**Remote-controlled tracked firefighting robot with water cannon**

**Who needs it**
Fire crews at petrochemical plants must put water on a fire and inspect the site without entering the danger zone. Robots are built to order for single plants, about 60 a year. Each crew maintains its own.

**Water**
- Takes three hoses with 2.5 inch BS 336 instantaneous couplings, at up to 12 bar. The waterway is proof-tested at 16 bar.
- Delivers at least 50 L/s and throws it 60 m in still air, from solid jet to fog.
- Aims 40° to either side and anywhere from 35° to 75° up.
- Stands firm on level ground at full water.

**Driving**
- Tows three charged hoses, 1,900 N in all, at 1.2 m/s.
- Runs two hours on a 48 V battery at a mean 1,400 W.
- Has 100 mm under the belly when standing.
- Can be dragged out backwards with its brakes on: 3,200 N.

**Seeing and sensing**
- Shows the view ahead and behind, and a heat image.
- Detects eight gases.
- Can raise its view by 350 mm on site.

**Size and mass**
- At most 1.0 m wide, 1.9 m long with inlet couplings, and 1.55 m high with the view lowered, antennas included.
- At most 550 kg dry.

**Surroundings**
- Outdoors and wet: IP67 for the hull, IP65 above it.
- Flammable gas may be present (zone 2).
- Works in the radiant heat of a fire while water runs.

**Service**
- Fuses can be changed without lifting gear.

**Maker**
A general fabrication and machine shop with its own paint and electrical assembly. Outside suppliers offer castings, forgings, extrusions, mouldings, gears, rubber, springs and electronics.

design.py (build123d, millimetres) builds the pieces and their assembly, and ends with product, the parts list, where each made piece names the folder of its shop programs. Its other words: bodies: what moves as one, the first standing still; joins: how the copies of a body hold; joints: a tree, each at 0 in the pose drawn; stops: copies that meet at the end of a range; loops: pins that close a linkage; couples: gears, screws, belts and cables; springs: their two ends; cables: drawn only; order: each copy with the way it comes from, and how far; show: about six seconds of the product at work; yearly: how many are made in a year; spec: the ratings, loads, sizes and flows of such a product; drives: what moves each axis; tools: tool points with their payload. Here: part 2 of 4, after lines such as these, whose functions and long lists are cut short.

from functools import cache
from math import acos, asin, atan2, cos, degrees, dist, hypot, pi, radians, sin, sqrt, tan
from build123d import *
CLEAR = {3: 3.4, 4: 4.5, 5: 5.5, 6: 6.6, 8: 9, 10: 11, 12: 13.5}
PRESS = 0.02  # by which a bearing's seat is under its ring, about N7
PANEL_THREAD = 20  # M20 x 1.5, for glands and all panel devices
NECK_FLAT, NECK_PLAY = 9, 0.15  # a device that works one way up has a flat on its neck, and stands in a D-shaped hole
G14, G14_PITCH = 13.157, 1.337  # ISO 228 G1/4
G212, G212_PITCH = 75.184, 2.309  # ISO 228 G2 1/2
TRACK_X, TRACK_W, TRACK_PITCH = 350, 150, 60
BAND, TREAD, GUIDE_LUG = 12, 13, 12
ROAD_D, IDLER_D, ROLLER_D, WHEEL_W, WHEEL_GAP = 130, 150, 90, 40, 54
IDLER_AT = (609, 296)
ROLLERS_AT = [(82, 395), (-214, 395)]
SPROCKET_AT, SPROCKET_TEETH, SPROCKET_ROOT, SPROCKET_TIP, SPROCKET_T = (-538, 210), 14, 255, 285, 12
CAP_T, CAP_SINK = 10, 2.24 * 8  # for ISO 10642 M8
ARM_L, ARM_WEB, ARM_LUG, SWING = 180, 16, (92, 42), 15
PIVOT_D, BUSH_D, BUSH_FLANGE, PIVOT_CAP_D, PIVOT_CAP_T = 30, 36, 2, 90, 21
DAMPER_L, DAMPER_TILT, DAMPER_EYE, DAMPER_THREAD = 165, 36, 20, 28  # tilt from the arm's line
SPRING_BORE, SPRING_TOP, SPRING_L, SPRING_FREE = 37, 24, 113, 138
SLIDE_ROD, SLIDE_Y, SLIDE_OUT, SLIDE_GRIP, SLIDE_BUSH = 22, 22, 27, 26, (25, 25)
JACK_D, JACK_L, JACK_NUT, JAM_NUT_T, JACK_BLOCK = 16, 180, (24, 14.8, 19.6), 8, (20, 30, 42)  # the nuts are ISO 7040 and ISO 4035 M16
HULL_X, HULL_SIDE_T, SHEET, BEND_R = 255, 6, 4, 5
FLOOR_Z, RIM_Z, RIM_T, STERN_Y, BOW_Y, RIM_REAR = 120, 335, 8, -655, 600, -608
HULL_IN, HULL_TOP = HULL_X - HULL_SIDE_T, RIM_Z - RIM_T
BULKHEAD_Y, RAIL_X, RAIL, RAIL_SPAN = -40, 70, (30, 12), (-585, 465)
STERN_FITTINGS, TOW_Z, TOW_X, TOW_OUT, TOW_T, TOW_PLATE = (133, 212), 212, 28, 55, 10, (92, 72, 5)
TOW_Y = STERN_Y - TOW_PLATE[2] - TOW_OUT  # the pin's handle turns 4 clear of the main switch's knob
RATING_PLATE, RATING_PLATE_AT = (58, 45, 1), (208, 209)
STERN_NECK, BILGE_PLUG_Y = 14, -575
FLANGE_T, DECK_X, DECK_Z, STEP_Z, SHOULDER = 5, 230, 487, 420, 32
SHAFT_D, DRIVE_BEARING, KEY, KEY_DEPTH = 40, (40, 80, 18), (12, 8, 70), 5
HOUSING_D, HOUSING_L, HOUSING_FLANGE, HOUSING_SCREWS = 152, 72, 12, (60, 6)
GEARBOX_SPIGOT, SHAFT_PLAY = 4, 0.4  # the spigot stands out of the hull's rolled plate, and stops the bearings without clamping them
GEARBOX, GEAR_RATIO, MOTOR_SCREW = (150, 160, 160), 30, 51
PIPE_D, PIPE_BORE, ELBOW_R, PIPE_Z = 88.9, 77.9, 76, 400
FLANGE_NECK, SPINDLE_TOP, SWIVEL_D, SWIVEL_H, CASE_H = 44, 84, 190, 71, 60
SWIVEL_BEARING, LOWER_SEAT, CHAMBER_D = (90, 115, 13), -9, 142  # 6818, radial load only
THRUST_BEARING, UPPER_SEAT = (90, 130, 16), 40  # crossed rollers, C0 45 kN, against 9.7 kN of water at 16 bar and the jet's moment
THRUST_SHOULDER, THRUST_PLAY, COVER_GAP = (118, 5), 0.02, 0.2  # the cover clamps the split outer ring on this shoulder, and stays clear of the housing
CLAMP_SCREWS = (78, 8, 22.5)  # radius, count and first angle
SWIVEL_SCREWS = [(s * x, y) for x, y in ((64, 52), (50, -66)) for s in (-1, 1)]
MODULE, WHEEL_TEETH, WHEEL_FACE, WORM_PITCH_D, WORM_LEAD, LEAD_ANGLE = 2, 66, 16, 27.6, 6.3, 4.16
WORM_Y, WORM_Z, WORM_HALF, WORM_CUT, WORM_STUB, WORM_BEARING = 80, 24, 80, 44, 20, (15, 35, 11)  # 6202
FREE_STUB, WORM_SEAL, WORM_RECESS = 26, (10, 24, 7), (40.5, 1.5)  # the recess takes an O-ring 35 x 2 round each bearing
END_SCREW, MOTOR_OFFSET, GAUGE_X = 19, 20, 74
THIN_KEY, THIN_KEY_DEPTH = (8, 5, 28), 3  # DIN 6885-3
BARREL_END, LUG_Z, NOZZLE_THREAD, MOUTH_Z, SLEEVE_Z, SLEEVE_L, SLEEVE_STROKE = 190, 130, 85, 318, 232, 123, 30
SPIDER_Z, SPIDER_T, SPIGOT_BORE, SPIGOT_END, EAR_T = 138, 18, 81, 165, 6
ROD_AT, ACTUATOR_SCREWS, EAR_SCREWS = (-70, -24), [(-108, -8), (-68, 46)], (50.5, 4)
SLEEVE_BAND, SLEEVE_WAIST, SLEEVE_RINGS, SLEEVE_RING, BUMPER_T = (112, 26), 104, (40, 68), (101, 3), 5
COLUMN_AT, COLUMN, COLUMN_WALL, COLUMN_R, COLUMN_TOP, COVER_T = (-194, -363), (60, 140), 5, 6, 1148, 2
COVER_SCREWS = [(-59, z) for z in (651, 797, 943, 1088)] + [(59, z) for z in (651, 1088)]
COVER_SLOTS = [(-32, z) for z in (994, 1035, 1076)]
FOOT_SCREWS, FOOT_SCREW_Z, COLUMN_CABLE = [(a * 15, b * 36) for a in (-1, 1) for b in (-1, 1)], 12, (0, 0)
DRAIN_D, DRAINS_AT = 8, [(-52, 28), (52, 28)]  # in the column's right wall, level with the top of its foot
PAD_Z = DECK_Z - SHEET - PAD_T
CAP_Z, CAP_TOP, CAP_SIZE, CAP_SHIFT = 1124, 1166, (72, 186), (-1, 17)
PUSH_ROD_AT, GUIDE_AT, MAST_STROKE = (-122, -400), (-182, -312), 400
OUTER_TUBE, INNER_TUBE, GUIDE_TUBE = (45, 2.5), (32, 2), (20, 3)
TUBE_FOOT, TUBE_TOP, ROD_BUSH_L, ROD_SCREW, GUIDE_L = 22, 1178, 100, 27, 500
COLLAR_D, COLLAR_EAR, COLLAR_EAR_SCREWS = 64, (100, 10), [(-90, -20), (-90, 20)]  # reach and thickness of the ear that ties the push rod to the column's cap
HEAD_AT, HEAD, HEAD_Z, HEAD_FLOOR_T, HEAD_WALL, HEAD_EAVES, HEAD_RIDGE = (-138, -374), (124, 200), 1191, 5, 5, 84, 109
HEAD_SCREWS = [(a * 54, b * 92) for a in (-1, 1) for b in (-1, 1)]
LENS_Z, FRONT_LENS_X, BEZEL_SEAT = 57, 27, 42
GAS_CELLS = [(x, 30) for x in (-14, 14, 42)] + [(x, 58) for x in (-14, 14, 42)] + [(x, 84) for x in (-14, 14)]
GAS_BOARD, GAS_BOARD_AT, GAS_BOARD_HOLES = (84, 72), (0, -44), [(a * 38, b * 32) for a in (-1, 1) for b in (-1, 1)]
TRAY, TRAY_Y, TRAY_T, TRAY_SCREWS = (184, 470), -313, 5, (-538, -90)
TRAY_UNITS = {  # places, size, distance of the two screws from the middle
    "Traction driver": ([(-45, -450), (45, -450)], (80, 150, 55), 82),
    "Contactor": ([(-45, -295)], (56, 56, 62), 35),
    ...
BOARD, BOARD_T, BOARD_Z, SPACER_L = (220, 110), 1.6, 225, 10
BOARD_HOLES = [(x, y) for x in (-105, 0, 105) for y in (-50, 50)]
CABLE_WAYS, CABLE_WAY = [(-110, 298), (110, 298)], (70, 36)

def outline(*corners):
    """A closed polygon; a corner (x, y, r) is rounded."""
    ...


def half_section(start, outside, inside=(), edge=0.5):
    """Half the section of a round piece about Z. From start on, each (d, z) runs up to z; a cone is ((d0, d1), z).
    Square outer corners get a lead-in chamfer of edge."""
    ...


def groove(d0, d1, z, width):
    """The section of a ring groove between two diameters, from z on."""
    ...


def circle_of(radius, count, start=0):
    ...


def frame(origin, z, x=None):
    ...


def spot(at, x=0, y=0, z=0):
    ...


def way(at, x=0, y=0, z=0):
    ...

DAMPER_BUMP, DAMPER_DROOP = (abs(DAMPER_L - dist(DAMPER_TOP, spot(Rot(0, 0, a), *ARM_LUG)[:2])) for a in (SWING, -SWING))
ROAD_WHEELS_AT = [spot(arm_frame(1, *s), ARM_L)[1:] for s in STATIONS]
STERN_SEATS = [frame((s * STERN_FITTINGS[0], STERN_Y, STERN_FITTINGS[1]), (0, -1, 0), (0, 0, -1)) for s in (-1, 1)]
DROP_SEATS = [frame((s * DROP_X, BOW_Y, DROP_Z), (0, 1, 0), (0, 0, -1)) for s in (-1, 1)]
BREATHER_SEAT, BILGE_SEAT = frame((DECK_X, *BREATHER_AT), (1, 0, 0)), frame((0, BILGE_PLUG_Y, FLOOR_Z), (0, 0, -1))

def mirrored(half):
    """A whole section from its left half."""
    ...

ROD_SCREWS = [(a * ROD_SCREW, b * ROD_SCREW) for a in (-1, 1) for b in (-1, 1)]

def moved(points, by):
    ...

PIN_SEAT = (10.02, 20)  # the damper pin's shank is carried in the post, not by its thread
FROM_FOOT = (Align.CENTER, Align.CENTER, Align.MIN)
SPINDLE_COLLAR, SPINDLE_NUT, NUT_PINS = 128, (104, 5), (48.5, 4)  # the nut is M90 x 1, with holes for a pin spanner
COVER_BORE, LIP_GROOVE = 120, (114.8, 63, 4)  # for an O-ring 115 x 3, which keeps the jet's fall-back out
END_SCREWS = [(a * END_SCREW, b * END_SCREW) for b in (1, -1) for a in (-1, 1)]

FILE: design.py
WORM_ENDS = {s: frame((s * WORM_HALF, WORM_Y, WORM_Z), (s, 0, 0), (0, s, 0)) for s in (-1, 1)}
STOP_R, STOP_MIDDLE, STOP_HEAD, STOP_LUG, NIPPLE_AT = 76, 274, 13, (82, 20, 5), (-60, 86)
STOP_SCREW, STOP_ANGLE = circle_of(STOP_R, 1, STOP_MIDDLE)[0], degrees(asin((STOP_LUG[1] + STOP_HEAD + 0.1) / 2 / STOP_R))
SWIVEL_FRONT, SWIVEL_GRIP, WORM_SEAT = 104, 52, WORM_BEARING[1] - PRESS / 2
COVER_RECESS = (137, 1.7)  # for an O-ring 130 x 2.5 round the cover's spigot
CLAMP_SINK = 2.24 * 6  # for ISO 10642 M6


def swivel_bore():
    """The wheel's chamber, the shoulder and the seat of the crossed roller bearing, and the O-ring's recess."""
    return [((CHAMBER_D + 1, CHAMBER_D), 0.5), (CHAMBER_D, UPPER_SEAT - THRUST_SHOULDER[1]), (THRUST_SHOULDER[0], UPPER_SEAT),
            (THRUST_BEARING[1] + THRUST_PLAY, CASE_H - COVER_RECESS[1] - 0.3), ((THRUST_BEARING[1] + THRUST_PLAY, THRUST_BEARING[1] + THRUST_PLAY + 0.6), CASE_H - COVER_RECESS[1]),
            (COVER_RECESS[0], CASE_H)]


@cache
def make_swivel_housing():
    with BuildPart() as housing:
        with BuildSketch():
            Circle(SWIVEL_D / 2)
            split(bisect_by=Plane.XZ)
            add(outline(*mirrored([(-SWIVEL_D / 2, 0), (-SWIVEL_D / 2, 20, 20), (-WORM_HALF, 45, 20), (-WORM_HALF, SWIVEL_FRONT)])))
        extrude(amount=CASE_H)
        revolve(half_section(0, swivel_bore(), edge=0), Axis.Z, mode=Mode.SUBTRACT)
        with Locations(*[(*p, CASE_H) for p in SWIVEL_SCREWS]):
            CounterBoreHole(CLEAR[10] / 2, 9, CASE_H - SWIVEL_GRIP)
        with Locations(WORM_ENDS[1]):
            Hole(WORM_SEAT / 2)
        with Locations(*WORM_ENDS.values()):
            Hole(WORM_RECESS[0] / 2, WORM_RECESS[1])
            with Locations(*END_SCREWS):
                Hole(5 / 2, 13)
        with Locations(*[(*p, CASE_H) for p in circle_of(*CLAMP_SCREWS)]):
            Hole(6 / 2, 14)
        with Locations((*NIPPLE_AT, CASE_H)):
            Hole(8 / 2, CASE_H - WORM_Z)
    return housing.part


@cache
def make_bearing_cover():  # the crossed roller bearing's presser flange
    _, d, width = THRUST_BEARING
    with BuildPart() as cover:
        revolve(half_section(UPPER_SEAT + width, [(d - 0.1, CASE_H + COVER_GAP), (SWIVEL_D, SWIVEL_H)], [(COVER_BORE, SWIVEL_H - 1), ((COVER_BORE, COVER_BORE + 2), SWIVEL_H)]), Axis.Z)
        with Locations(*[(*p, SWIVEL_H) for p in circle_of(*CLAMP_SCREWS)]):
            CounterSinkHole(CLEAR[6] / 2, CLAMP_SINK / 2, counter_sink_angle=90)
        with Locations(*SWIVEL_SCREWS):
            Hole(18 / 2)
        with Locations(STOP_SCREW):
            Hole(8 / 2)
    return cover.part


@cache
def make_stop_lug():  # one at each end of the range meets the head of the stop screw
    reach, width, thickness = STOP_LUG
    with BuildPart() as lug:
        with BuildSketch():
            add(outline((50, -width / 2), (reach, -width / 2, 2), (reach, width / 2, 2), (50, width / 2)))
            Circle(SPINDLE_COLLAR / 2 + 0.05, mode=Mode.SUBTRACT)
        extrude(amount=thickness)
    return lug.part


BOX, BOX_SCREW, BOX_FOOT, BOX_BRACKET_T = (80, 110, 50), 62, 5, 6
CONDUIT_PITCH, CONDUIT_GLAND, LEAD_GLAND = 34, (27, 22), (19, 16)  # M20 and M16
CONDUIT_ENTRIES = [frame((BOX[0] / 2, k * CONDUIT_PITCH, BOX[2] / 2), (1, 0, 0)) for k in (1, 0, -1)]
LEAD_ENTRIES = [*(frame((x, BOX[1] / 2, BOX[2] / 2), (0, 1, 0)) for x in (24, -24)), frame((-BOX[0] / 2, -40, BOX[2] / 2), (-1, 0, 0))]


@cache
def make_box_bracket():
    with BuildPart() as bracket:
        with BuildSketch():
            RectangleRounded(BOX[0], 2 * BOX_SCREW + 20, 6)
            with Locations((0, -BOX_SCREW), (0, BOX_SCREW)):
                Circle(5 / 2, mode=Mode.SUBTRACT)
        extrude(amount=BOX_BRACKET_T)
    return bracket.part


WHEEL_PITCH_D = MODULE * WHEEL_TEETH / cos(radians(LEAD_ANGLE))
BACKLASH, WHEEL_KEYWAY = 0.3, SWIVEL_BEARING[0] / 2 + 2.2
THROAT_SAG = (WHEEL_FACE / 2) ** 2 / WORM_PITCH_D  # by which the teeth rise toward each face, to wrap the worm


def involute_wheel(shift):
    """A section of the worm wheel, with a tooth on +X."""
    pitch, pressure = WHEEL_PITCH_D / 2, radians(20)
    base, radii = pitch * cos(pressure), [pitch + shift + k * MODULE for k in (-1.25, 0, 1)]
    involute = lambda a: tan(a) - a
    half = [pi / 2 / WHEEL_TEETH + (shift * tan(pressure) - BACKLASH / 2) / pitch + involute(pressure) - involute(acos(base / r)) for r in radii]
    flank = lambda k, s: [(r * cos(2 * pi * k / WHEEL_TEETH + s * a), r * sin(2 * pi * k / WHEEL_TEETH + s * a)) for r, a in zip(radii, half)]
    edges = []
    for k in range(WHEEL_TEETH):
        rise, fall = flank(k, -1), flank(k, 1)
        edges += [Edge.make_three_point_arc(*rise), Edge.make_line(rise[2], fall[2]),
                  Edge.make_three_point_arc(*fall[::-1]), Edge.make_line(fall[0], flank(k + 1, -1)[0])]
    return Face(Wire(edges))


@cache
def make_worm_wheel():  # bought, as a throat takes a hob of the worm's own size; line contact, 225 MPa at the rated 100 N m
    twist = degrees(WHEEL_FACE * tan(radians(LEAD_ANGLE)) / WHEEL_PITCH_D)
    bore = SWIVEL_BEARING[0] + 0.06
    with BuildPart() as gear:
        loft([Pos(0, 0, WORM_Z + s * WHEEL_FACE / 2) * Rot(0, 0, s * twist) * involute_wheel(THROAT_SAG * abs(s)) for s in (-1, 0, 1)])
        Hole(50)
        revolve(half_section(4, [(97, 5), (110, UPPER_SEAT - 1), (97, UPPER_SEAT)],
                             [((bore + 1, bore), 4.5), (bore, UPPER_SEAT - 0.5), ((bore, bore + 1), UPPER_SEAT)], edge=0), Axis.Z)
        with Locations((WHEEL_KEYWAY / 2, 0, WORM_Z)):
            Box(WHEEL_KEYWAY, THIN_KEY[0], SWIVEL_H, mode=Mode.SUBTRACT)
    return gear.part


WORM_ROOT, WORM_TIP = WORM_PITCH_D - 2.5 * MODULE, WORM_PITCH_D + 2 * MODULE
WORM_GAP, STUB_D, STUB_FLAT, STUB_FLAT_L = 1.3, 10, 4, 16  # width of the gap at the root


def worm_blank(grinding=0):
    """Z points to the motor; the free end is longer, for its seal."""
    half = [(WORM_TIP, WORM_CUT / 2), (20, WORM_HALF - WORM_BEARING[2]), (WORM_BEARING[0] + 0.01 + grinding, WORM_HALF), (STUB_D - 0.04, WORM_HALF + WORM_STUB)]
    back = [(d, -z) for (d, _), (_, z) in zip(half[:0:-1], half[-2::-1])]
    return half_section(-WORM_HALF - FREE_STUB, back + half)


@cache
def make_worm():  # single start, right hand, its thread hardened and polished, its seats ground
    outer = WORM_TIP / 2 + 0.3
    flare = WORM_GAP / 2 + (outer - WORM_ROOT / 2) * tan(radians(20))
    gap = Plane.XZ * outline((WORM_ROOT / 2, -WORM_GAP / 2), (outer, -flare), (outer, flare), (WORM_ROOT / 2, WORM_GAP / 2))
    turn = Solid.sweep(gap.face(), Wire([Edge.make_helix(WORM_LEAD, WORM_LEAD, WORM_PITCH_D / 2)]), is_frenet=True)
    with BuildPart() as worm:
        revolve(worm_blank(), Axis.Z)
        for k in range(-4, 4):
            add(Pos(0, 0, k * WORM_LEAD) * turn, mode=Mode.SUBTRACT)
        with Locations(*[(STUB_FLAT + 5, 0, z) for z in (-WORM_HALF - FREE_STUB, WORM_HALF + WORM_STUB)]):
            Box(10, 2 * STUB_D, 2 * STUB_FLAT_L, mode=Mode.SUBTRACT)
    return worm.part


END_PLATE_T, END_PLATE_LIP = 10, (12, 2)


@cache
def make_end_plate():  # holds the worm's shaft seal behind a lip
    with BuildPart() as plate:
        with BuildSketch():
            RectangleRounded(2 * END_SCREW + 12, 2 * END_SCREW + 12, 6)
            with Locations(*END_SCREWS):
                Circle(CLEAR[5] / 2, mode=Mode.SUBTRACT)
        extrude(amount=END_PLATE_T)
        with Locations(frame((0, 0, 0), (0, 0, -1))):
            CounterBoreHole(END_PLATE_LIP[0] / 2, WORM_SEAL[1] / 2, END_PLATE_T - END_PLATE_LIP[1])
    return plate.part


# Nozzle: Z is the jet, from the tilt axis on

BARREL_D, BODY_D, THROAT, LUG_T = 96, 88, 70, 6
SLEEVE_GROOVE, SPIGOT_GROOVE = (81.9, 296, 4), (77, 158, 3.15)  # for O-rings 82 x 3.5, which slides, greased and squeezed 13 %, and 77 x 2.5
THREAD_START = SPIGOT_END + 7


@cache
def make_barrel():  # M85 x 2 inside
    with BuildPart() as barrel:
        revolve(half_section(ELBOW_R, [(PIPE_D, ELBOW_R + 10), ((PIPE_D, BARREL_D), ELBOW_R + 30), (BARREL_D, BARREL_END)],
                             [(74, SPIDER_Z), (SPIGOT_BORE, SPIGOT_END - 2), ((SPIGOT_BORE, SPIGOT_BORE + 1.4), SPIGOT_END), (NOZZLE_THREAD, BARREL_END)]), Axis.Z)
        revolve(groove(SPIGOT_BORE, NOZZLE_THREAD + 0.5, SPIGOT_END, 4), Axis.Z, mode=Mode.SUBTRACT)  # the thread's relief
    return barrel.part


@cache
def make_actuator_lug():
    with BuildPart() as lug:
        with BuildSketch():
            add(outline((-20, -44), (-90, -44, 12), (-122, -20, 12), (-122, 20, 12), (-80, 60, 12), (-50, 60, 8), (-20, 44)))
            Circle(BARREL_D / 2 + 0.1, mode=Mode.SUBTRACT)
            Rectangle(60, 200, mode=Mode.SUBTRACT)
            with Locations(*ACTUATOR_SCREWS):
                Circle(CLEAR[6] / 2, mode=Mode.SUBTRACT)
        extrude(amount=LUG_T)
    return lug.part


def spider_blank():
    return half_section(0, [(SPIGOT_BORE - 0.3, SPIDER_T)], [(CLEAR[8], SPIDER_T)], edge=0)


@cache
def make_spider():  # three deep vanes hold the baffle against 5 kN of water
    with BuildSketch() as windows:
        Circle(THROAT / 2)
        Circle(10, mode=Mode.SUBTRACT)
        with PolarLocations(THROAT / 4 + 1, 3):
            Rectangle(THROAT / 2, 6, mode=Mode.SUBTRACT)
        fillet(windows.vertices(), 5.5)
    with BuildPart() as spider:
        revolve(spider_blank(), Axis.Z)
        extrude(windows.sketch, SPIDER_T, mode=Mode.SUBTRACT)
    return spider.part


@cache
def make_nozzle_body():  # M85 x 2 outside
    start, collar = SPIDER_Z + SPIDER_T, BARREL_END + 0.5
    with BuildPart() as body:
        revolve(half_section(start, [(SPIGOT_BORE - 0.2, THREAD_START), (NOZZLE_THREAD, collar - 4), (81.5, collar), (92, SLEEVE_Z - SLEEVE_STROKE - EAR_T), (BODY_D - 0.2, MOUTH_Z)],
                             [(THROAT, MOUTH_Z - 30), ((THROAT, 62), MOUTH_Z - 14), (62, MOUTH_Z - 8), ((62, 78), MOUTH_Z)]), Axis.Z)
        for floor, z, width in (SLEEVE_GROOVE, SPIGOT_GROOVE):
            revolve(groove(floor, BODY_D + 1, z, width), Axis.Z, mode=Mode.SUBTRACT)
    return body.part


STEM_D, BAFFLE_Z, BAFFLE_T = 18, MOUTH_Z - 8, 21


@cache
def make_baffle_stem():
    start = SPIDER_Z + SPIDER_T
    with BuildPart() as stem:
        revolve(half_section(start, [(STEM_D, BAFFLE_Z)]), Axis.Z)
        with Locations(Pos(0, 0, BAFFLE_Z), frame((0, 0, start), (0, 0, -1))):
            Hole(8 / 2, 22)
    return stem.part


@cache
def make_baffle():  # its ring gap of 1,500 mm2 passes 60 L/s at 8 bar
    with BuildPart() as baffle:
        revolve(half_section(0, [((STEM_D, 32), 6), ((32, 72), 14), (72, BAFFLE_T)]), Axis.Z)
        with Locations((0, 0, BAFFLE_T)):
            CounterSinkHole(CLEAR[8] / 2, CAP_SINK / 2, counter_sink_angle=90)
    return baffle.part


def nozzle_sleeve_blank():
    end, (band, length) = SLEEVE_Z + SLEEVE_L, SLEEVE_BAND
    return half_section(SLEEVE_Z, [(band, SLEEVE_Z + 16), (SLEEVE_WAIST, end - length), (band, end)], [(BODY_D, end - 8), ((BODY_D, 104), end)], edge=1)


@cache
def make_nozzle_sleeve():
    with BuildPart() as sleeve:
        revolve(nozzle_sleeve_blank(), Axis.Z)
        for z in SLEEVE_RINGS:
            revolve(groove(SLEEVE_RING[0], SLEEVE_WAIST + 1, SLEEVE_Z + z, SLEEVE_RING[1]), Axis.Z, mode=Mode.SUBTRACT)
        with Locations(frame((0, 0, SLEEVE_Z), (0, 0, -1), (1, 0, 0))):
            with Locations(*circle_of(*EAR_SCREWS)):
                Hole(4 / 2, 12)
    return sleeve.part


@cache
def make_sleeve_ear():
    with BuildPart() as ear:
        with BuildSketch():
            Circle(58)
            with Locations(Pos(ROD_AT[0] / 2, ROD_AT[1] / 2) * Rot(0, 0, degrees(atan2(ROD_AT[1], ROD_AT[0])))):
                SlotCenterToCenter(hypot(*ROD_AT), 24)
            Circle(BODY_D / 2 + 0.5, mode=Mode.SUBTRACT)
            with Locations(*circle_of(*EAR_SCREWS)):
                Circle(CLEAR[4] / 2, mode=Mode.SUBTRACT)
            with Locations(ROD_AT):
                Circle(CLEAR[6] / 2, mode=Mode.SUBTRACT)
        extrude(amount=EAR_T)
    return ear.part


# Mast

COLUMN_L = COLUMN_TOP - DECK_Z
COLUMN_SCREWS = [frame((x, s * COLUMN[1] / 2, FOOT_SCREW_Z), (0, s, 0)) for s in (-1, 1) for x in (-9, 9)]
CAP_SCREWS = [frame((COLUMN[0] / 2, y, CAP_Z + 12 - DECK_Z), (1, 0, 0)) for y in (10, 50)]
COVER_SEATS = [frame((-COLUMN[0] / 2, y, z - DECK_Z), (-1, 0, 0)) for y, z in COVER_SCREWS]
GUIDE_IN_COLUMN = (GUIDE_AT[0] - COLUMN_AT[0], GUIDE_AT[1] - COLUMN_AT[1])
BUSH_SCREW = frame((*GUIDE_IN_COLUMN, (COLUMN_TOP + CAP_TOP) / 2 - DECK_Z), (1, 0, 0))


@cache
def make_mast_column():
    with BuildPart() as column:
        with BuildSketch():
            RectangleRounded(*COLUMN, COLUMN_R)
            RectangleRounded(*(v - 2 * COLUMN_WALL for v in COLUMN), COLUMN_R - COLUMN_WALL, mode=Mode.SUBTRACT)
        extrude(amount=COLUMN_L)
        with Locations(*COLUMN_SCREWS):
            Hole(CLEAR[5] / 2, COLUMN_WALL)
        with Locations(*COVER_SEATS, *CAP_SCREWS):
            Hole(5 / 2, COLUMN_WALL)
        with Locations(*[frame((COLUMN[0] / 2, *p), (1, 0, 0)) for p in DRAINS_AT]):
            Hole(DRAIN_D / 2, COLUMN_WALL)
    return column.part


@cache
def make_mast_cover():
    """The column's left face, which widens toward the cap; X is forward, Y up."""
    half, bottom, top = COLUMN[1] / 2 - 3, DECK_Z + 1, CAP_Z + 8
    with BuildPart() as cover:
        with BuildSketch():
            add(outline((-half, bottom, 2), (half, bottom, 2), (half, 950, 60), (half + 24, 1030, 60), (half + 24, top, 2), (-half, top, 2)))
            with Locations(*COVER_SCREWS):
                Circle(CLEAR[5] / 2, mode=Mode.SUBTRACT)
            with Locations(*COVER_SLOTS):
                SlotOverall(46, 14, rotation=-35, mode=Mode.SUBTRACT)
        extrude(amount=COVER_T)
    return cover.part


COLUMN_FOOT_H = 26


@cache
def make_column_foot():  # its length is milled to suit each lot of box section; only the gland's hole goes through
    with BuildPart() as foot:
        with BuildSketch():
            RectangleRounded(COLUMN[0] - 2 * COLUMN_WALL - 0.6, COLUMN[1] - 2 * COLUMN_WALL, 4)
        extrude(amount=COLUMN_FOOT_H)
        with Locations(*[frame((*p, 0), (0, 0, -1)) for p in FOOT_SCREWS]):
            Hole(6 / 2, 16)
        with Locations(COLUMN_CABLE):
            Hole(PANEL_THREAD / 2)
        with Locations(*COLUMN_SCREWS):
            Hole(5 / 2, COLUMN_WALL + 13)
    return foot.part


GUIDE_BUSH, GUIDE_WIPER = (28, 12), (GUIDE_TUBE[0], 28, 5)  # diameter of its shank, height of its flange
GUIDE_GLAND = (16, 8, 18)  # M16 x 1.5, in the top of the guide tube: thread, neck and height


@cache
def make_mast_cap():
    with BuildPart() as lid:
        with BuildSketch(Plane.XY.offset(CAP_Z - DECK_Z)):
            with Locations(CAP_SHIFT):
                RectangleRounded(*CAP_SIZE, 4)
        extrude(amount=CAP_TOP - CAP_Z)
        with BuildSketch(Plane.XY.offset(COLUMN_L)):
            with Locations((CAP_SHIFT[0] - 0.3, CAP_SHIFT[1] + 0.5)):
                RectangleRounded(COLUMN[0] + COVER_T + 0.6, CAP_SIZE[1] - 10, 5.5)
        extrude(amount=CAP_Z - COLUMN_TOP, mode=Mode.SUBTRACT)
        with Locations((*GUIDE_IN_COLUMN, CAP_TOP - DECK_Z)):
            Hole(GUIDE_BUSH[0] / 2, CAP_TOP - COLUMN_TOP)
        with Locations(*[at * Pos(0, 0, 6) for at in CAP_SCREWS]):
            Hole(CLEAR[5] / 2, 7)
        with Locations(BUSH_SCREW * Pos(0, 0, CAP_SIZE[0] / 2)):
            Hole(6 / 2, CAP_SIZE[0] / 2)
        with Locations(*[(x - COLUMN_AT[0], y - COLUMN_AT[1], CAP_TOP - DECK_Z) for x, y in moved(COLLAR_EAR_SCREWS, PUSH_ROD_AT)]):
            Hole(6 / 2, 14)
    return lid.part


@cache
def make_guide_bush():
    with BuildPart() as bush:
        revolve(half_section(COLUMN_TOP - CAP_TOP, [(GUIDE_BUSH[0] + 0.1, 0), (44, GUIDE_BUSH[1])],
                             [(GUIDE_TUBE[0] + 0.5, GUIDE_BUSH[1] - GUIDE_WIPER[2]), (GUIDE_WIPER[1], GUIDE_BUSH[1])]), Axis.Z)
    return bush.part


ROD_FOOT = (70, 30, 48)  # side, height of the block, height with the boss
ROD_BEARING, TUBE_SEAT = (15, 32, 9), OUTER_TUBE[0] + 0.3  # a 6002 between the deck and the foot's shoulder
ROD_FOOT_SCREWS = [frame((x * 27, y * 27, 39), (x, y, 0)) for x, y in ((1, 0), (0, -1))]
FOOT_GROOVE = (49, 27, 3.15)  # for an O-ring 44 x 2.5 round the tube, below the set screws
TUBE_LEAD_IN = (43, 3)  # tip and length of the cone that opens that O-ring, ISO 3601-2
SOCKET_FLOOR = TUBE_FOOT - 1  # clear of the tube, whose height the column's cap sets


@cache
def make_push_rod_foot():
    side, block, top = ROD_FOOT
    with BuildPart() as foot:
        with BuildSketch():
            RectangleRounded(side, side, 6)
        extrude(amount=block)
        Cylinder(28, top, align=FROM_FOOT)
        revolve(half_section(0, [(ROD_BEARING[1] - PRESS, ROD_BEARING[2]), (26, SOCKET_FLOOR), (TUBE_SEAT, top)], edge=0), Axis.Z, mode=Mode.SUBTRACT)
        revolve(groove(OUTER_TUBE[0], *FOOT_GROOVE), Axis.Z, mode=Mode.SUBTRACT)
        with Locations(*ROD_SCREWS):
            Hole(CLEAR[6] / 2)
        with Locations(*[at * Pos(0, 0, 1) for at in ROD_FOOT_SCREWS]):
            Hole(6 / 2, 7)
    return foot.part


def tube(size, length):
    with BuildPart() as piece:
        revolve(groove(size[0] - 2 * size[1], size[0], 0, length), Axis.Z)
    return piece.part


OUTER_L = TUBE_TOP - DECK_Z - TUBE_FOOT
NUT_TOP = TUBE_TOP - ROD_BUSH_L - MAST_STROKE
HEAD_DECK = HEAD_Z + HEAD_FLOOR_T
INNER_L = HEAD_DECK - NUT_TOP
COLLAR_SKIRT, WIPER, WIPER_Z, BUSH_RIM = TUBE_TOP - CAP_TOP, (INNER_TUBE[0], 40, 5), 7, 4
COLLAR_SCREWS = [frame((x * COLLAR_D / 2, y * COLLAR_D / 2, -COLLAR_SKIRT / 2), (x, y, 0)) for x, y in ((1, 0), (0, 1))]


@cache
def make_outer_tube():
    (d, wall), (tip, lead) = OUTER_TUBE, TUBE_LEAD_IN
    with BuildPart() as outer:
        revolve(half_section(0, [((tip, d), lead), (d, OUTER_L)], [(d - 2 * wall, OUTER_L)], edge=0), Axis.Z)
    return outer.part


@cache
def make_inner_tube():
    return tube(INNER_TUBE, INNER_L)


@cache
def make_guide_tube():
    with BuildPart() as guide:
        add(tube(GUIDE_TUBE, GUIDE_L))
        with Locations((0, 0, GUIDE_L)):
            Hole(GUIDE_GLAND[0] / 2, GUIDE_GLAND[1] + 6)
    return guide.part


@cache
def make_rod_bush():  # its lower end is the upper stop
    with BuildPart() as bush:
        revolve(half_section(-ROD_BUSH_L, [(OUTER_TUBE[0] - 2 * OUTER_TUBE[1] - 0.3, 0), (OUTER_TUBE[0] - 0.4, BUSH_RIM)], [(INNER_TUBE[0] + 0.25, BUSH_RIM)]), Axis.Z)
    return bush.part


@cache
def make_rod_collar():  # its ear lies on the column's cap, so that the push rod is held at both ends
    top, (reach, thickness), r = HEAD_Z - TUBE_TOP, COLLAR_EAR, COLLAR_D / 2
    with BuildPart() as collar:
        with BuildSketch(Plane.XY.offset(-COLLAR_SKIRT)):
            add(outline((0, -r), (0, r), (-reach, r, 8), (-reach, -r, 8)))
            with Locations(*COLLAR_EAR_SCREWS):
                Circle(CLEAR[6] / 2, mode=Mode.SUBTRACT)
        extrude(amount=thickness)
        revolve(half_section(-COLLAR_SKIRT, [(COLLAR_D, top)], edge=0), Axis.Z)
        revolve(half_section(-COLLAR_SKIRT, [(TUBE_SEAT, BUSH_RIM), (INNER_TUBE[0] + 2, WIPER_Z), (WIPER[1], top)], edge=0), Axis.Z, mode=Mode.SUBTRACT)
        with Locations(*COLLAR_SCREWS):
            Hole(6 / 2, 11)
    return collar.part


def in_head(at):
    return at[0] - HEAD_AT[0], at[1] - HEAD_AT[1]


@cache
def make_head_floor():
    with BuildPart() as floor:
        with BuildSketch():
            RectangleRounded(*HEAD, 4)
            for at, d in ((in_head(PUSH_ROD_AT), INNER_TUBE[0] + 0.3), (in_head(GUIDE_AT), GUIDE_TUBE[0] + 0.3)):
                with Locations(at):
                    Circle(d / 2, mode=Mode.SUBTRACT)
            for points, d in ((HEAD_SCREWS, CLEAR[4]), (GAS_CELLS, PANEL_THREAD), (moved(GAS_BOARD_HOLES, GAS_BOARD_AT), 3)):
                with Locations(*points):
                    Circle(d / 2, mode=Mode.SUBTRACT)
        extrude(amount=HEAD_FLOOR_T)
    return floor.part


LENS_SEATS = [frame((x, s * HEAD[1] / 2, LENS_Z), (0, s, 0), (1, 0, 0)) for x, s in ((0, -1), (-FRONT_LENS_X, 1), (FRONT_LENS_X, 1))]
HEAD_ROOM = 80
ROOF_FACETS = [Plane(origin=(a * HEAD[0] / 2, b * HEAD[1] / 2, HEAD_EAVES), z_dir=(a / HEAD[0], b / HEAD[1], 0.5 / (HEAD_RIDGE - HEAD_EAVES)))
               for a in (-1, 1) for b in (-1, 1)]


@cache
def make_camera_head():
    x, y = (v / 2 - HEAD_WALL for v in HEAD)
    with BuildPart() as head:
        with BuildSketch():
            RectangleRounded(*HEAD, 4)
        extrude(amount=HEAD_RIDGE)
        for facet in ROOF_FACETS:
            split(bisect_by=facet, keep=Keep.BOTTOM)
        with BuildSketch():  # the corners stay full for the screws
            add(outline((-x, 16 - y, 10), (16 - x, -y, 10), (x - 16, -y, 10), (x, 16 - y, 10), (x, y - 16, 10), (x - 16, y, 10), (16 - x, y, 10), (-x, y - 16, 10)))
        extrude(amount=HEAD_ROOM, mode=Mode.SUBTRACT)
        with Locations(*LENS_SEATS):
            Hole(BEZEL_SEAT / 2, 16)
        with Locations(*[frame((*p, 0), (0, 0, -1)) for p in HEAD_SCREWS]):
            Hole(4 / 2, 12)
    return head.part


CAMERA_THREAD, BEZEL_DEPTH, CAMERA_NECK, LOCK_RING = 30, 12, 20, (38, 5)  # M30 x 1.5, and locked there


def bezel(d, window):
    with BuildPart() as ring:
        revolve(half_section(-BEZEL_DEPTH, [(BEZEL_SEAT - 0.1, 0), (d, 12)], [(CAMERA_THREAD, 4), (window, 12)], edge=1), Axis.Z)
    return ring.part


REAR_WINDOW, FRONT_WINDOW = 48, 38


@cache
def make_rear_bezel():
    return bezel(80, REAR_WINDOW + 0.2)


@cache
def make_front_bezel():
    return bezel(52, FRONT_WINDOW + 0.2)


# Electrics

@cache
def make_power_tray():
    with BuildPart() as tray:
        with BuildSketch():
            with Locations((0, TRAY_Y)):
                RectangleRounded(*TRAY, 8)
            with Locations(*[(s * RAIL_X, y) for s in (-1, 1) for y in TRAY_SCREWS]):
                Circle(CLEAR[8] / 2, mode=Mode.SUBTRACT)
            with Locations(*[(x, y + s * reach) for spots, _, reach in TRAY_UNITS.values() for x, y in spots for s in (-1, 1)]):
                Circle(5 / 2, mode=Mode.SUBTRACT)
        extrude(amount=TRAY_T)
    return tray.part


def bare_board(size, holes):
    with BuildPart() as board:
        with BuildSketch():
            Rectangle(*size)
            with Locations(*holes):
                Circle(3.2 / 2, mode=Mode.SUBTRACT)
        extrude(amount=BOARD_T)
    return board.part


@cache
def make_control_board():
    return bare_board(BOARD, BOARD_HOLES)


@cache
def make_gas_board():
    return bare_board(GAS_BOARD, GAS_BOARD_HOLES)


# Bought parts

HEAD_D = {3: 5.5, 4: 7, 5: 8.5, 6: 10, 8: 13, 10: 16, 12: 18}
SOCKET = {3: 2.5, 4: 3, 5: 4, 6: 5, 8: 6, 10: 8, 12: 10}


def spun(start, outside, inside=(), edge=0.0):
    with BuildPart() as part:
        revolve(half_section(start, outside, inside, edge), Axis.Z)
    return part.part


def socketed(start, steps, key, depth):
    with BuildPart() as screw:
        revolve(half_section(start, steps, edge=0), Axis.Z)
        with BuildSketch(Plane.XY.offset(steps[-1][1])):
            RegularPolygon(key / 2, 6, major_radius=False)
        extrude(amount=-depth, mode=Mode.SUBTRACT)
    return screw.part


@cache
def make_screw(d, length):
    return socketed(-length, [(d, 0), (HEAD_D[d], 0.9 * d), ((HEAD_D[d], HEAD_D[d] - 0.18 * d), d)], SOCKET[d], 0.55 * d)


@cache
def make_washer_screw(d, length, washer, thickness):
    """ISO 4762, standing on its washer."""
    steps = [(d, 0), *[(washer, thickness)] * (washer > HEAD_D[d]), (HEAD_D[d], thickness + 0.9 * d), ((HEAD_D[d], HEAD_D[d] - 0.18 * d), thickness + d)]
    return socketed(thickness - length, steps, SOCKET[d], 0.55 * d)


@cache
def make_countersunk_screw(length, d=8):
    return socketed(-length, [(d, -0.62 * d), ((d, 2.24 * d), 0)], SOCKET[d] - 1, 0.44 * d)


@cache
def make_button_screw(length):
    return socketed(-length, [(5, 0), (9.5, 0.4), ((9.5, 8.4), 1.4), ((8.4, 4.2), 2.75)], 3, 1.7)


@cache
def make_set_screw(length, d=6):
    return socketed(-length, [((d - 2, d), 1 - length), (d, 0)], d / 2, d / 2)


@cache
def make_shoulder_screw(length):
    return socketed(-length - 13, [(8, -length), ((8.8, 9.97), 0.6 - length), (9.97, 0), (16, 7)], 5, 4)


def hexagon(flats, height, shank=(), bore=0, depth=None):
    with BuildPart() as part:
        with BuildSketch():
            RegularPolygon(flats / 2, 6, major_radius=False)
        extrude(amount=height)
        if shank:
            Cylinder(shank[0] / 2, shank[1], align=(Align.CENTER, Align.CENTER, Align.MAX))
        if bore:
            with Locations((0, 0, height)):
                Hole(bore / 2, depth)
    return part.part


@cache
def make_bolt(d, length):
    return hexagon(*{5: (8, 3.5), 12: (18, 7.5)}[d], (d, length))

@cache
def make_washer(bore, outside, thickness):
    return spun(0, [(outside, thickness)], [(bore, thickness)])


@cache
def make_panel_nut():
    return hexagon(24, 4, bore=PANEL_THREAD)


@cache
def make_grease_nipple():
    with BuildPart() as nipple:
        add(hexagon(9, 3, (8, 5.5)))
        revolve(half_section(3, [(4.8, 6), (6.5, 8), ((6.5, 3.5), 10)], edge=0), Axis.Z)
    return nipple.part


@cache
def make_lock_nut():
    flats, body, height = JACK_NUT
    with BuildPart() as nut:
        add(hexagon(flats, body))
        revolve(half_section(body, [((22.6, 19.2), height)], edge=0), Axis.Z)
        Hole(JACK_D / 2)
    return nut.part


@cache
def make_jam_nut():
    return hexagon(JACK_NUT[0], JAM_NUT_T, bore=JACK_D)


@cache
def make_jack_screw():
    return spun(-JACK_L, [(JACK_D, 0)], edge=0.6)


@cache
def make_port_plug():
    return hexagon(17, 8, (G14, 10))


@cache
def make_spacer():
    return hexagon(5.5, SPACER_L, (3, 4), 3, 7)


@cache
def make_ring(size, outer):
    """The inner or the outer ring of a sealed rolling bearing."""
    bore, outside, width = size
    race = bore + 0.32 * (outside - bore)
    return spun(0, [(outside if outer else race, width)], [(race + 0.6 if outer else bore, width)], 0.3)


@cache
def make_o_ring(bore, cord):
    with BuildPart() as ring:
        Torus((bore + cord) / 2, cord / 2)
    return ring.part


@cache
def make_circlip(bore, outside, thickness):
    with BuildPart() as clip:
        revolve(groove(bore, outside, 0, thickness), Axis.Z, 335)
    return clip.part


@cache
def make_key(size):
    with BuildPart() as key:
        with BuildSketch():
            SlotOverall(size[2] - 0.1, size[0] - 0.02)
        extrude(amount=size[1])
    return key.part


@cache
def make_pivot_bush():
    return spun(-20, [(BUSH_D, 0), (46, BUSH_FLANGE)], [(PIVOT_D, BUSH_FLANGE)], 0.5)


@cache
def make_slide_bush():
    return spun(-SLIDE_BUSH[1], [(SLIDE_BUSH[0] + 0.04, 0)], [(SLIDE_ROD, 0)], 0.3)


@cache
def make_shaft_seal(shaft, outside, width):
    return spun(0, [(outside, width)], [(shaft, 1.5), (shaft + 4, width - 1.5), (shaft, width)])


DAMPER_BODY_END, SPRING_SEAT, CLEVIS = -95, -SPRING_TOP - SPRING_L, ARM_WEB / 2 + 0.2
UPPER_PIN, LOWER_PIN, PISTON = DAMPER_EYE + PIN_SEAT[1], 25, (20, 6)
PISTON_Z = DAMPER_BODY_END + 10 + DAMPER_DROOP


@cache
def make_damper_body():
    with BuildPart() as damper:
        revolve(half_section(DAMPER_BODY_END, [(DAMPER_THREAD, -14), (26, 12)], [(10.1, PISTON_Z - DAMPER_DROOP), (PISTON[0], -22), (0, 12)], edge=0), Axis.Z)
        with Locations(*[(0, s * (DAMPER_EYE / 2 + 4.8), 0) for s in (-1, 1)]):
            Box(30, 10, 28, mode=Mode.SUBTRACT)
        with Locations(Plane.XZ):
            Hole(10.05 / 2)
    return damper.part


@cache
def make_damper_rod():
    with BuildPart() as rod:
        revolve(half_section(SPRING_SEAT - 5, [(50, SPRING_SEAT), (SPRING_BORE - 1, SPRING_SEAT + 4), (24, DAMPER_BODY_END - DAMPER_BUMP), (10, PISTON_Z),
                                              (PISTON[0] - 0.1, PISTON_Z + PISTON[1])], edge=0), Axis.Z)
        with BuildSketch(Plane.XZ.offset(LOWER_PIN - CLEVIS)):
            add(outline((-11, SPRING_SEAT - 5), (-11, -DAMPER_L - 11, 10), (11, -DAMPER_L - 11, 10), (11, SPRING_SEAT - 5)))
        extrude(amount=-LOWER_PIN - 13)
        with Locations((0, 0, -DAMPER_L)):
            Box(30, 2 * CLEVIS, 40, mode=Mode.SUBTRACT)
            with Locations(Plane.XZ):
                Hole(8 / 2)
            with Locations(frame((0, CLEVIS - LOWER_PIN, 0), (0, -1, 0))):
                Hole(10.05 / 2, LOWER_PIN - 2 * CLEVIS + 1)
    return rod.part


TRACK_WHEELS = [(SPROCKET_AT, SPROCKET_ROOT / 2), (ROAD_WHEELS_AT[3], ROAD_D / 2), (ROAD_WHEELS_AT[0], ROAD_D / 2), (IDLER_AT, IDLER_D / 2),
                *[(at, ROLLER_D / 2) for at in ROLLERS_AT]]


def track_line(out):
    """The closed line that runs at out outside the wheels, from the sprocket along the floor and back over the top."""
    pairs = list(zip(TRACK_WHEELS, TRACK_WHEELS[1:] + TRACK_WHEELS[:1]))
    normals = [atan2(q[1] - p[1], q[0] - p[0]) - acos((r - s) / dist(p, q)) for (p, r), (q, s) in pairs]
    on = lambda wheel, a: (wheel[0][0] + (wheel[1] + out) * cos(a), wheel[0][1] + (wheel[1] + out) * sin(a))
    edges = []
    for (this, following), before, after in zip(pairs, normals[-1:] + normals, normals):
        middle = before + (after - before) % (2 * pi) / 2
        edges += [Edge.make_three_point_arc(on(this, before), on(this, middle), on(this, after)), Edge.make_line(on(this, after), on(following, after))]
    return edges


def track_links(phase):
    """A frame at each pitch of the cord line: X along the track, Y inward, Z across it."""
    edges = track_line(BAND / 2)
    length = sum(e.length for e in edges)
    count, links = round(length / TRACK_PITCH), []
    for k in range(count):
        run = (edges[0].length / 2 + (k + phase) * length / count) % length
        for edge in edges:
            if run <= edge.length:
                links.append(frame(edge @ (run / edge.length), (0, 0, 1), edge % (run / edge.length)))
                break
            run -= edge.length
    return links


@cache
def make_track():
    """Rubber on aramid cords and steel bars, with windows for the sprocket's teeth, guide lugs and a chevron tread."""
    inner, band, outer = (Face(Wire(track_line(out))) for out in (0, BAND, BAND + TREAD))
    half, lane = TRACK_W / 2, SPROCKET_T / 2 + 3
    with BuildPart() as bars:
        for s in (-1, 1):
            extrude(Plane.XZ * outline((-8, s * lane), (20, s * lane), (6, s * half), (-24, s * half)), BAND + TREAD)
    with BuildPart() as lugs:
        for s in (-1, 1):
            extrude(Pos(0, 0, s * lane) * outline((-12, 0), (12, 0), (7, BAND / 2 + GUIDE_LUG), (-7, BAND / 2 + GUIDE_LUG)), 15, (0, 0, s))
    with BuildPart() as track:
        extrude(band - inner, half, both=True)
        with Locations(*track_links(0.5)):
            add(bars.part)
            add(lugs.part)
        extrude(outer, half + 1, both=True, mode=Mode.INTERSECT)
        with Locations(*track_links(0)):
            Box(30, 2 * BAND, 2 * lane - 2, mode=Mode.SUBTRACT)
    return track.part


INPUT_Z = -HULL_SIDE_T - GEARBOX[0] / 2
MOTOR_SCREWS = [(a * MOTOR_SCREW, b * MOTOR_SCREW) for a in (-1, 1) for b in (-1, 1)]
MOTOR_SEAT = frame((GEARBOX[1] / 2, 0, INPUT_Z), (1, 0, 0), (0, 1, 0))


@cache
def make_gearbox():
    """Z is its output, outward from the hull's skin; X is forward, toward the motor."""
    with BuildPart() as box:
        with BuildSketch(Plane.XY.offset(-HULL_SIDE_T)):
            add(outline(*[(a * GEARBOX[1] / 2, b * GEARBOX[2] / 2, 8 if a > 0 else 60) for a, b in ((-1, -1), (1, -1), (1, 1), (-1, 1))]))
        extrude(amount=-GEARBOX[0])
        revolve(half_section(-HULL_SIDE_T, [(DRIVE_BEARING[1] - 0.08, GEARBOX_SPIGOT)]), Axis.Z)
        revolve(half_section(-120.3, [(56.4, -7.7), (48, -HULL_SIDE_T), (68, GEARBOX_SPIGOT)], edge=0), Axis.Z, mode=Mode.SUBTRACT)
        with Locations(*[(*p, -HULL_SIDE_T) for p in circle_of(*HOUSING_SCREWS)]):
            Hole(10 / 2, 22)
        with Locations(MOTOR_SEAT):
            with Locations((0, 0, -30)):
                Cylinder(40.4 / 2, 50.4, mode=Mode.SUBTRACT)
            Hole(34 / 2, 6)
            Hole(110 / 2, 4)
            with Locations(*MOTOR_SCREWS):
                Hole(8 / 2, 20)
    return box.part


def keyed_sleeve(start, end, d, bore, key):
    with BuildPart() as sleeve:
        revolve(groove(bore, d, start, end - start), Axis.Z)
        with Locations((bore / 2, 0, 0)):
            Box(7, key, 400, mode=Mode.SUBTRACT)
    return sleeve.part


@cache
def make_gearbox_output():
    return keyed_sleeve(-120, -8, 56, SHAFT_D, KEY[0])


@cache
def make_gearbox_input():
    with BuildPart() as pinion:
        add(keyed_sleeve(-49, -5, 40, 24, 8))
        revolve(half_section(-51.8, [(40, -49)], edge=0), Axis.Z)
    return pinion.part


@cache
def make_drive_motor():
    """Stator and case, with the brake and the encoder behind them."""
    with BuildPart() as motor:
        revolve(half_section(-3, [(109.96, 0), (120, 210), (112, 265), (80, 295)], [(24.2, 24), (71, 201), (24.2, 281), (0, 295)], edge=1), Axis.Z)
        with BuildSketch():
            RectangleRounded(130, 130, 12)
            Circle(50, mode=Mode.SUBTRACT)
            with Locations(*MOTOR_SCREWS):
                Circle(CLEAR[8] / 2, mode=Mode.SUBTRACT)
        extrude(amount=14)
        with Locations((0, 68, 160)):
            Box(60, 32, 70)
    return motor.part


@cache
def make_drive_rotor():
    with BuildPart() as rotor:
        revolve(half_section(-48, [(23.98, 25), (70, 200), (23.98, 280)]), Axis.Z)
        with Locations((11.5, 0, -27)):
            Box(7, 7.98, 36)
    return rotor.part


def bend(angle):
    with BuildPart() as elbow:
        with BuildSketch():
            Circle(PIPE_D / 2)
            Circle(PIPE_BORE / 2, mode=Mode.SUBTRACT)
        revolve(axis=Axis((ELBOW_R, 0, 0), (0, 1, 0)), revolution_arc=angle)
    return elbow.part


@cache
def make_elbow():
    return bend(90)


@cache
def make_return_bend():
    return bend(180)


COUPLING_MOUTH = 18


@cache
def make_inlet_coupling():  # BS 336 male; its non-return poppet stands open
    with BuildPart() as coupling:
        revolve(half_section(-20, [(G212, 0), (92, 14), (70.9, 38), (64, 48), ((70.9, 64), 68)], [(64, 10), ((64, 54), 20), (54, 68)]), Axis.Z)
        revolve(half_section(-20, [(8, -12), ((56, 20), -2)]), Axis.Z)
        with Locations((0, 0, -17)):
            Box(68, 4, 6)
    return coupling.part


@cache
def make_hose_coupling():  # BS 336 female, with its two pull lugs
    with BuildPart() as coupling:
        revolve(half_section(COUPLING_MOUTH, [(92, 76)], [(71.2, 68), (54, 76)], edge=2), Axis.Z)
        for s in (-1, 1):
            with Locations(frame((s * 32.3, 0, 43), (s, 0, 0))):
                add(spun(0, [(9.4, 6), (26, 24), (31, 62)], edge=1))
    return coupling.part


@cache
def make_hose_tail():
    return spun(76, [(84, 88), (78, 98), (83, 108), (78, 118)], [(54, 118)], 1)


@cache
def make_drain_valve():
    with BuildPart() as valve:
        revolve(half_section(-10, [(G14, 0), (22, 30), (12, 42)]), Axis.Z)
        with Locations((0, 18, 15)):
            Box(8, 20, 22)
    return valve.part


@cache
def make_cooling_valve():
    with BuildPart() as valve:
        revolve(half_section(-10, [(G14, 0), (22, 10), (30, 80)], edge=1), Axis.Z)
        with Locations((8, 0, 24)):
            Box(48, 32, 28)
    return valve.part


@cache
def make_pressure_gauge():
    with BuildPart() as gauge:
        revolve(half_section(-10, [(G14, 0), (16, 12)]), Axis.Z)
        with Locations(frame((0, 0, 34), (0, -1, 0))):
            add(spun(-14, [(56, 14)], [(0, 10), (36, 14)], 1.5))
    return gauge.part


def d_bore(start, end):
    """The room for a shaft of 10 with a flat."""
    with BuildPart() as bore:
        revolve(half_section(start, [(STUB_D, end)], edge=0), Axis.Z)
        with Locations((STUB_FLAT + 5.02, 0, 0)):
            Box(10, 2 * STUB_D, 200, mode=Mode.SUBTRACT)
    return bore.part


def gearmotor(steps):
    with BuildPart() as motor:
        with BuildSketch():
            RectangleRounded(2 * END_SCREW + 12, 2 * END_SCREW + 12, 6)
            with Locations(*END_SCREWS):
                Circle(CLEAR[5] / 2, mode=Mode.SUBTRACT)
        extrude(amount=8)
        Cylinder(18, 56, align=FROM_FOOT)
        with Locations((0, -MOTOR_OFFSET)):
            add(spun(32, steps, edge=2))
        revolve(half_section(0, [(24, 3), (20.2, 25)], edge=0), Axis.Z, mode=Mode.SUBTRACT)
    return motor.part


@cache
def make_pan_gearmotor():
    return gearmotor([(70, 60), (66, 66), (70, 200), (66, 215)])


@cache
def make_tilt_gearmotor():  # with the hand knob on its tail
    return gearmotor([(44, 50), (58, 160), ((58, 36), 172), (36, 180), (64, 202)])


@cache
def make_gearmotor_shaft():
    with BuildPart() as shaft:
        revolve(half_section(4.2, [(20, 24.8)], edge=0), Axis.Z)
        add(d_bore(0, 22), mode=Mode.SUBTRACT)
    return shaft.part


HANDWHEEL_SCREW = frame((STUB_FLAT + 6, 0, 19), (1, 0, 0))


@cache
def make_handwheel():
    with BuildPart() as knob:
        revolve(half_section(END_PLATE_T + 1, [(20, 28), (58, 42)], edge=3), Axis.Z)
        add(d_bore(0, FREE_STUB), mode=Mode.SUBTRACT)
        with Locations(HANDWHEEL_SCREW):
            Hole(6 / 2, 6.5)
    return knob.part


ACTUATOR_Z, ACTUATOR_MOTOR = LUG_Z + LUG_T, (-90, 22)
ACTUATOR_ENTRY = frame((-116, 0, 165), (-1, 0, 0))


@cache
def make_nozzle_actuator():
    with BuildPart() as actuator:
        with BuildSketch(Plane.XY.offset(ACTUATOR_Z)):
            add(outline((-56, -38, 8), (-86, -38, 8), (-116, -16, 8), (-116, 22, 8), (-80, 54, 8), (-56, 54, 8)))
        extrude(amount=46)
        with Locations((*ACTUATOR_MOTOR, ACTUATOR_Z)):
            Cylinder(18, 130, align=FROM_FOOT)
        with Locations((*ROD_AT, ACTUATOR_Z)):
            Cylinder(11, 56, align=FROM_FOOT)
            with Locations((0, 0, 56)):
                Hole(12.1 / 2, 52)
        with Locations(*[frame((*p, ACTUATOR_Z), (0, 0, -1)) for p in ACTUATOR_SCREWS]):
            Hole(6 / 2, 14)
        with Locations(ACTUATOR_ENTRY):
            add(spun(0, [(LEAD_GLAND[0], 7), (LEAD_GLAND[0] - 3, LEAD_GLAND[1])]))
    return actuator.part


@cache
def make_nozzle_bumper():
    band, length = SLEEVE_BAND
    return spun(-length, [(band + 2 * BUMPER_T, 3)], [(band, 0), (band - 6, 3)], 1.2)


@cache
def make_actuator_rod():
    return spun(-55, [(12, 0)], [(0, -14), (6, 0)])


@cache
def make_mast_gearmotor():
    """Z points down from the mast pad."""
    with BuildPart() as motor:
        revolve(half_section(0, [(48, 50), (44, 120)], [(20.2, 25), (0, 120)], edge=1), Axis.Z)
        with BuildSketch():
            RectangleRounded(ROD_FOOT[0], ROD_FOOT[0], 6)
            Circle(20, mode=Mode.SUBTRACT)
            with Locations(*ROD_SCREWS):
                Circle(6 / 2, mode=Mode.SUBTRACT)
        extrude(amount=12)
    return motor.part


SCREW_CLIP = (14.3, 19, 1)


@cache
def make_lead_screw():
    """Z points down from the mast pad; its end is turned by the supplier, with a DIN 471 groove under the bearing."""
    seat = PAD_Z - DECK_Z - ROD_BEARING[2]
    with BuildPart() as screw:
        revolve(half_section(PAD_Z - NUT_TOP - MAST_STROKE - 30, [(16, seat - 5), (20, seat), (ROD_BEARING[0] + 0.01, 0), (STUB_D - 0.04, WORM_STUB)]), Axis.Z)
        revolve(groove(SCREW_CLIP[0], 16, PAD_Z - DECK_Z, 1.1), Axis.Z, mode=Mode.SUBTRACT)
        with Locations((STUB_FLAT + 5, 0, WORM_STUB)):
            Box(10, 2 * STUB_D, 2 * STUB_FLAT_L, mode=Mode.SUBTRACT)
    return screw.part


@cache
def make_lead_nut():
    return spun(-30, [(OUTER_TUBE[0] - 2 * OUTER_TUBE[1] - 0.4, 0), (INNER_TUBE[0] - 2 * INNER_TUBE[1] - 0.3, 28)], [(16.1, 28)], 0.5)


def panel_device(steps, neck=12, bore=()):
    return spun(-neck, [(PANEL_THREAD, 0), *steps], bore, 1)


def flatted_device(steps, neck=12, bore=()):
    with BuildPart() as device:
        add(panel_device(steps, neck, bore))
        with Locations((NECK_FLAT, 0, 0)):
            Box(PANEL_THREAD, PANEL_THREAD, neck, align=(Align.MIN, Align.CENTER, Align.MAX), mode=Mode.SUBTRACT)
    return device.part


@cache
def make_stop_button():
    return panel_device([(42, 60)], 24)


@cache
def make_stop_mushroom():
    return spun(60, [(44, 76), ((44, 38), 84), ((38, 22), 89)])


@cache
def make_main_switch():
    with BuildPart() as switch:
        add(flatted_device([(72, 12), (48, 20)], STERN_NECK))
        with Locations((0, 0, 25)):
            Box(10, 44, 10)
    return switch.part


@cache
def make_charge_socket():
    return flatted_device([(72, 12), (56, 28)], STERN_NECK)


PLUG_NUT, PLUG_D, PLUG_OUTLET = 6, 16, 30


@cache
def make_angled_plug():
    """Z points into the hull from the end of a neck, and its lead leaves along X."""
    with BuildPart() as plug_body:
        revolve(half_section(-PLUG_NUT, [(26, 2), (20, PLUG_D)], [(PANEL_THREAD, 0), (0, PLUG_D)]), Axis.Z)
        with Locations(frame((0, 0, PLUG_D / 2), (1, 0, 0))):
            Cylinder(PLUG_D / 2 - 1, PLUG_OUTLET, align=FROM_FOOT)
    return plug_body.part


@cache
def make_breather():
    return panel_device([(26, 4), (24, 11)], 10)


@cache
def make_data_antenna():
    return panel_device([(26, 5), (14, 80), (16, 98), (5, 462), (12, 508), (3, 950)])


@cache
def make_video_antenna():
    return panel_device([(26, 5), (14, 80), (16, 98), (5, 228), (11, 274), (5, 530), (11, 576), (3, 740)])


@cache
def make_lamp():
    return panel_device([((40, 60), 16), (60, 38)], bore=[(0, 35), (50, 38)])


@cache
def make_driving_camera():
    return flatted_device([(46, 34)], bore=[(0, 31), (30, 34)])


@cache
def make_range_sensor():
    return panel_device([(26, 12)], 30)


@cache
def make_drop_sensor():
    """Its head is angled, and looks along X."""
    with BuildPart() as sensor:
        add(flatted_device([(26, 38)], 30))
        with Locations(frame((0, 0, 25), (1, 0, 0))):
            Cylinder(10, 17, align=FROM_FOOT)
    return sensor.part


@cache
def make_cable_gland():
    return panel_device([(27, 7), (24, 20)], 10, [(7.1, 20)])


@cache
def make_gland():
    return panel_device([(27, 7), (24, 22)], 10, [(16.4, 22)])


@cache
def make_mast_gland():
    return panel_device([(27, 7), (24, 20)], 10, [(6.1, 20)])


@cache
def make_guide_gland():
    d, neck, height = GUIDE_GLAND
    return spun(-neck, [(d, 0), (19, 6), (17, height)], [(6.1, height)], 1)


@cache
def make_edge_grommet():
    with BuildPart() as strip:
        for z, grow, height in ((-1.5, 2, 1.5), (0, 0, SHEET), (SHEET, 2, 1.5)):
            with BuildSketch(Plane.XY.offset(z)):
                SlotOverall(*(v + grow for v in CABLE_WAY))
                SlotOverall(*(v - 4 for v in CABLE_WAY), mode=Mode.SUBTRACT)
            extrude(amount=height)
    return strip.part


@cache
def make_cooling_spray():
    """Fed from the side, on a solid stem."""
    return panel_device([(26, 20), (12, 24), ((12, 26), 30)], 16)


@cache
def make_gas_sensor():
    return panel_device([(24, 7)], 22)


@cache
def make_head_camera():
    return spun(-BEZEL_DEPTH - 50, [(36, -CAMERA_NECK), (CAMERA_THREAD, 0)], [(0, -2), (18, 0)], 1)


@cache
def make_window(d):
    return spun(0, [(d, 6)], edge=0.3)


@cache
def make_microphone():
    with BuildPart() as microphone:
        Box(28, 46, 16, align=FROM_FOOT)
    return microphone.part


@cache
def make_unit(size, reach, screws=(0,), hole=CLEAR[5], foot=4):
    """A cased electric unit with a foot at each end."""
    with BuildPart() as unit:
        with BuildSketch():
            RectangleRounded(size[0], size[1], 4)
        extrude(amount=size[2])
        with BuildSketch():
            RectangleRounded(2 * max(screws) + 4 * hole, 2 * (reach + hole), 3)
            with Locations(*[(x, s * reach) for x in screws for s in (-1, 1)]):
                Circle(hole / 2, mode=Mode.SUBTRACT)
        extrude(amount=foot)
    return unit.part


@cache
def make_junction_box():
    with BuildPart() as box:
        add(make_unit(BOX, BOX_SCREW, foot=BOX_FOOT))
        for seats, (d, length) in ((CONDUIT_ENTRIES, CONDUIT_GLAND), (LEAD_ENTRIES, LEAD_GLAND)):
            with Locations(*seats):
                add(spun(0, [(d, 7), (d - 3, length)]))
    return box.part


# Where each copy stands, what moves with it, and the order of assembly
# Pipe threads, the threads of stop button, gas cells and deck screws, the swivels' housings, the mast's two feet and the head's floor are bedded in sealant

places, bodies = {}, {"hull": []}
joins, joints, couples, loops, springs, stops, drives, order = [], [], [], [], [], [], [], []
UP, DOWN, FORE, AFT = (0, 0, 1), (0, 0, -1), (0, 1, 0), (0, -1, 0)
FLIP = Rot(180, 0, 0)


def put(piece, at, body="hull"):
    places.setdefault(piece, []).append(at)
    bodies.setdefault(body, []).append(copy := f"{piece}-{len(places[piece])}")
    return copy


def step(copies, source=None, travel=60, **more):
    return {"put": [copies] if isinstance(copies, str) else list(copies), **({"from": source, "travel": travel} if source else {}), **more}


def fit(piece, *seats, body="hull", travel=60):
    """The step that brings copies down their own Z onto their seats: screws, caps and panel devices."""
    return step([put(piece, at, body) for at in seats], way(seats[0], z=1), travel)


def panel_fit(piece, *seats, path=None):
    """A device on its own sealing ring, with a nut behind the sheet: a round one in a tapped hole, one with a flat in a D-shaped hole."""
    nuts = [put("Panel nut", at * Pos(0, 0, -SHEET) * FLIP) for at in seats]
    return [fit(piece, *seats), step(nuts, path=path or [way(seats[0], z=-30)])]


def group(name, steps, source=None, travel=60, **more):
    return [{"group": name, "steps": steps}, step("@" + name, source, travel, **more)]


def join(kind, copy, *others):
    joins.extend([copy, other, kind] for other in others)
    return copy


def joint(name, on, at, axis=None, kind="hinge", **more):
    joints.append({"name": name, "type": kind, "on": on, "moves": name, "at": spot(at), "axis": axis or way(at, z=1), **more})
    return name


def bearing(name, at, inner_body, outer_body):
    """Its inner and outer ring."""
    return [put(f"{name} inner ring", at, inner_body), put(f"{name} outer ring", at, outer_body)]


def outward(side, x, y, z):
    """Z points out of the robot's side and Y up."""
    return frame((side * x, y, z), (side, 0, 0), (0, side, 0))


def side_sheet(side, x, thickness):
    """A flat piece drawn in y and z, whose inner face lies at x."""
    return Plane.YZ.offset(x if side > 0 else -x - thickness).location


def cross_sheet(y):
    """A flat piece drawn in x and z, whose rear face lies at y."""
    return Plane.XZ.offset(-y - SHEET).location


def build_hull():  # MAG welded in a jig; then the rim is tapped and milled flat
    wrap = put("Hull wrap", Pos())
    sides = [join("weld", put("Hull side", side_sheet(s, HULL_IN, HULL_SIDE_T)), wrap) for s in (-1, 1)]
    rails = [join("weld", put("Floor rail", Pos(s * RAIL_X, 0, FLOOR_Z + SHEET)), wrap) for s in (-1, 1)]
    bulkhead = join("weld", put("Bulkhead", cross_sheet(BULKHEAD_Y)), wrap, *sides)
    rim = join("weld", put("Hull rim", Pos(0, 0, HULL_TOP)), wrap, *sides)
    base = join("weld", put("Tow plate", frame((0, STERN_Y, TOW_Z), AFT, (1, 0, 0))), wrap)
    cheeks = [join("weld", put(name, frame((s * TOW_X + TOW_T / 2, TOW_Y + TOW_OUT, TOW_Z), (-1, 0, 0), AFT)), base) for name, s in (("Tow cheek", -1), ("Tapped tow cheek", 1))]
    rating = join("glue", put("Rating plate", frame((RATING_PLATE_AT[0], STERN_Y, RATING_PLATE_AT[1]), AFT, (1, 0, 0))), wrap)
    order.extend([step(wrap), step(rails, UP, 250), step(sides[0], (-1, 0, 0)), step(sides[1], (1, 0, 0)), step(bulkhead, UP, 250), step(rim, UP),
                  step(base, AFT), step(cheeks, AFT), step(rating, AFT)])
    for name, at in zip(("Main switch", "Charge socket"), STERN_SEATS):
        neck, path = spot(at, z=-STERN_NECK), [(0, 140, 0), (0, 0, 150)]
        order.extend([*panel_fit(name, at, path=path), step(put("Angled plug", frame(neck, FORE, (-neck[0], 0, 0))), path=path)])
    order.append(fit("Port plug", BILGE_SEAT, travel=30))
    for at in DROP_SEATS:
        order.extend(panel_fit("Drop sensor", at, path=[(0, -80, 0), (0, 0, 80)]))
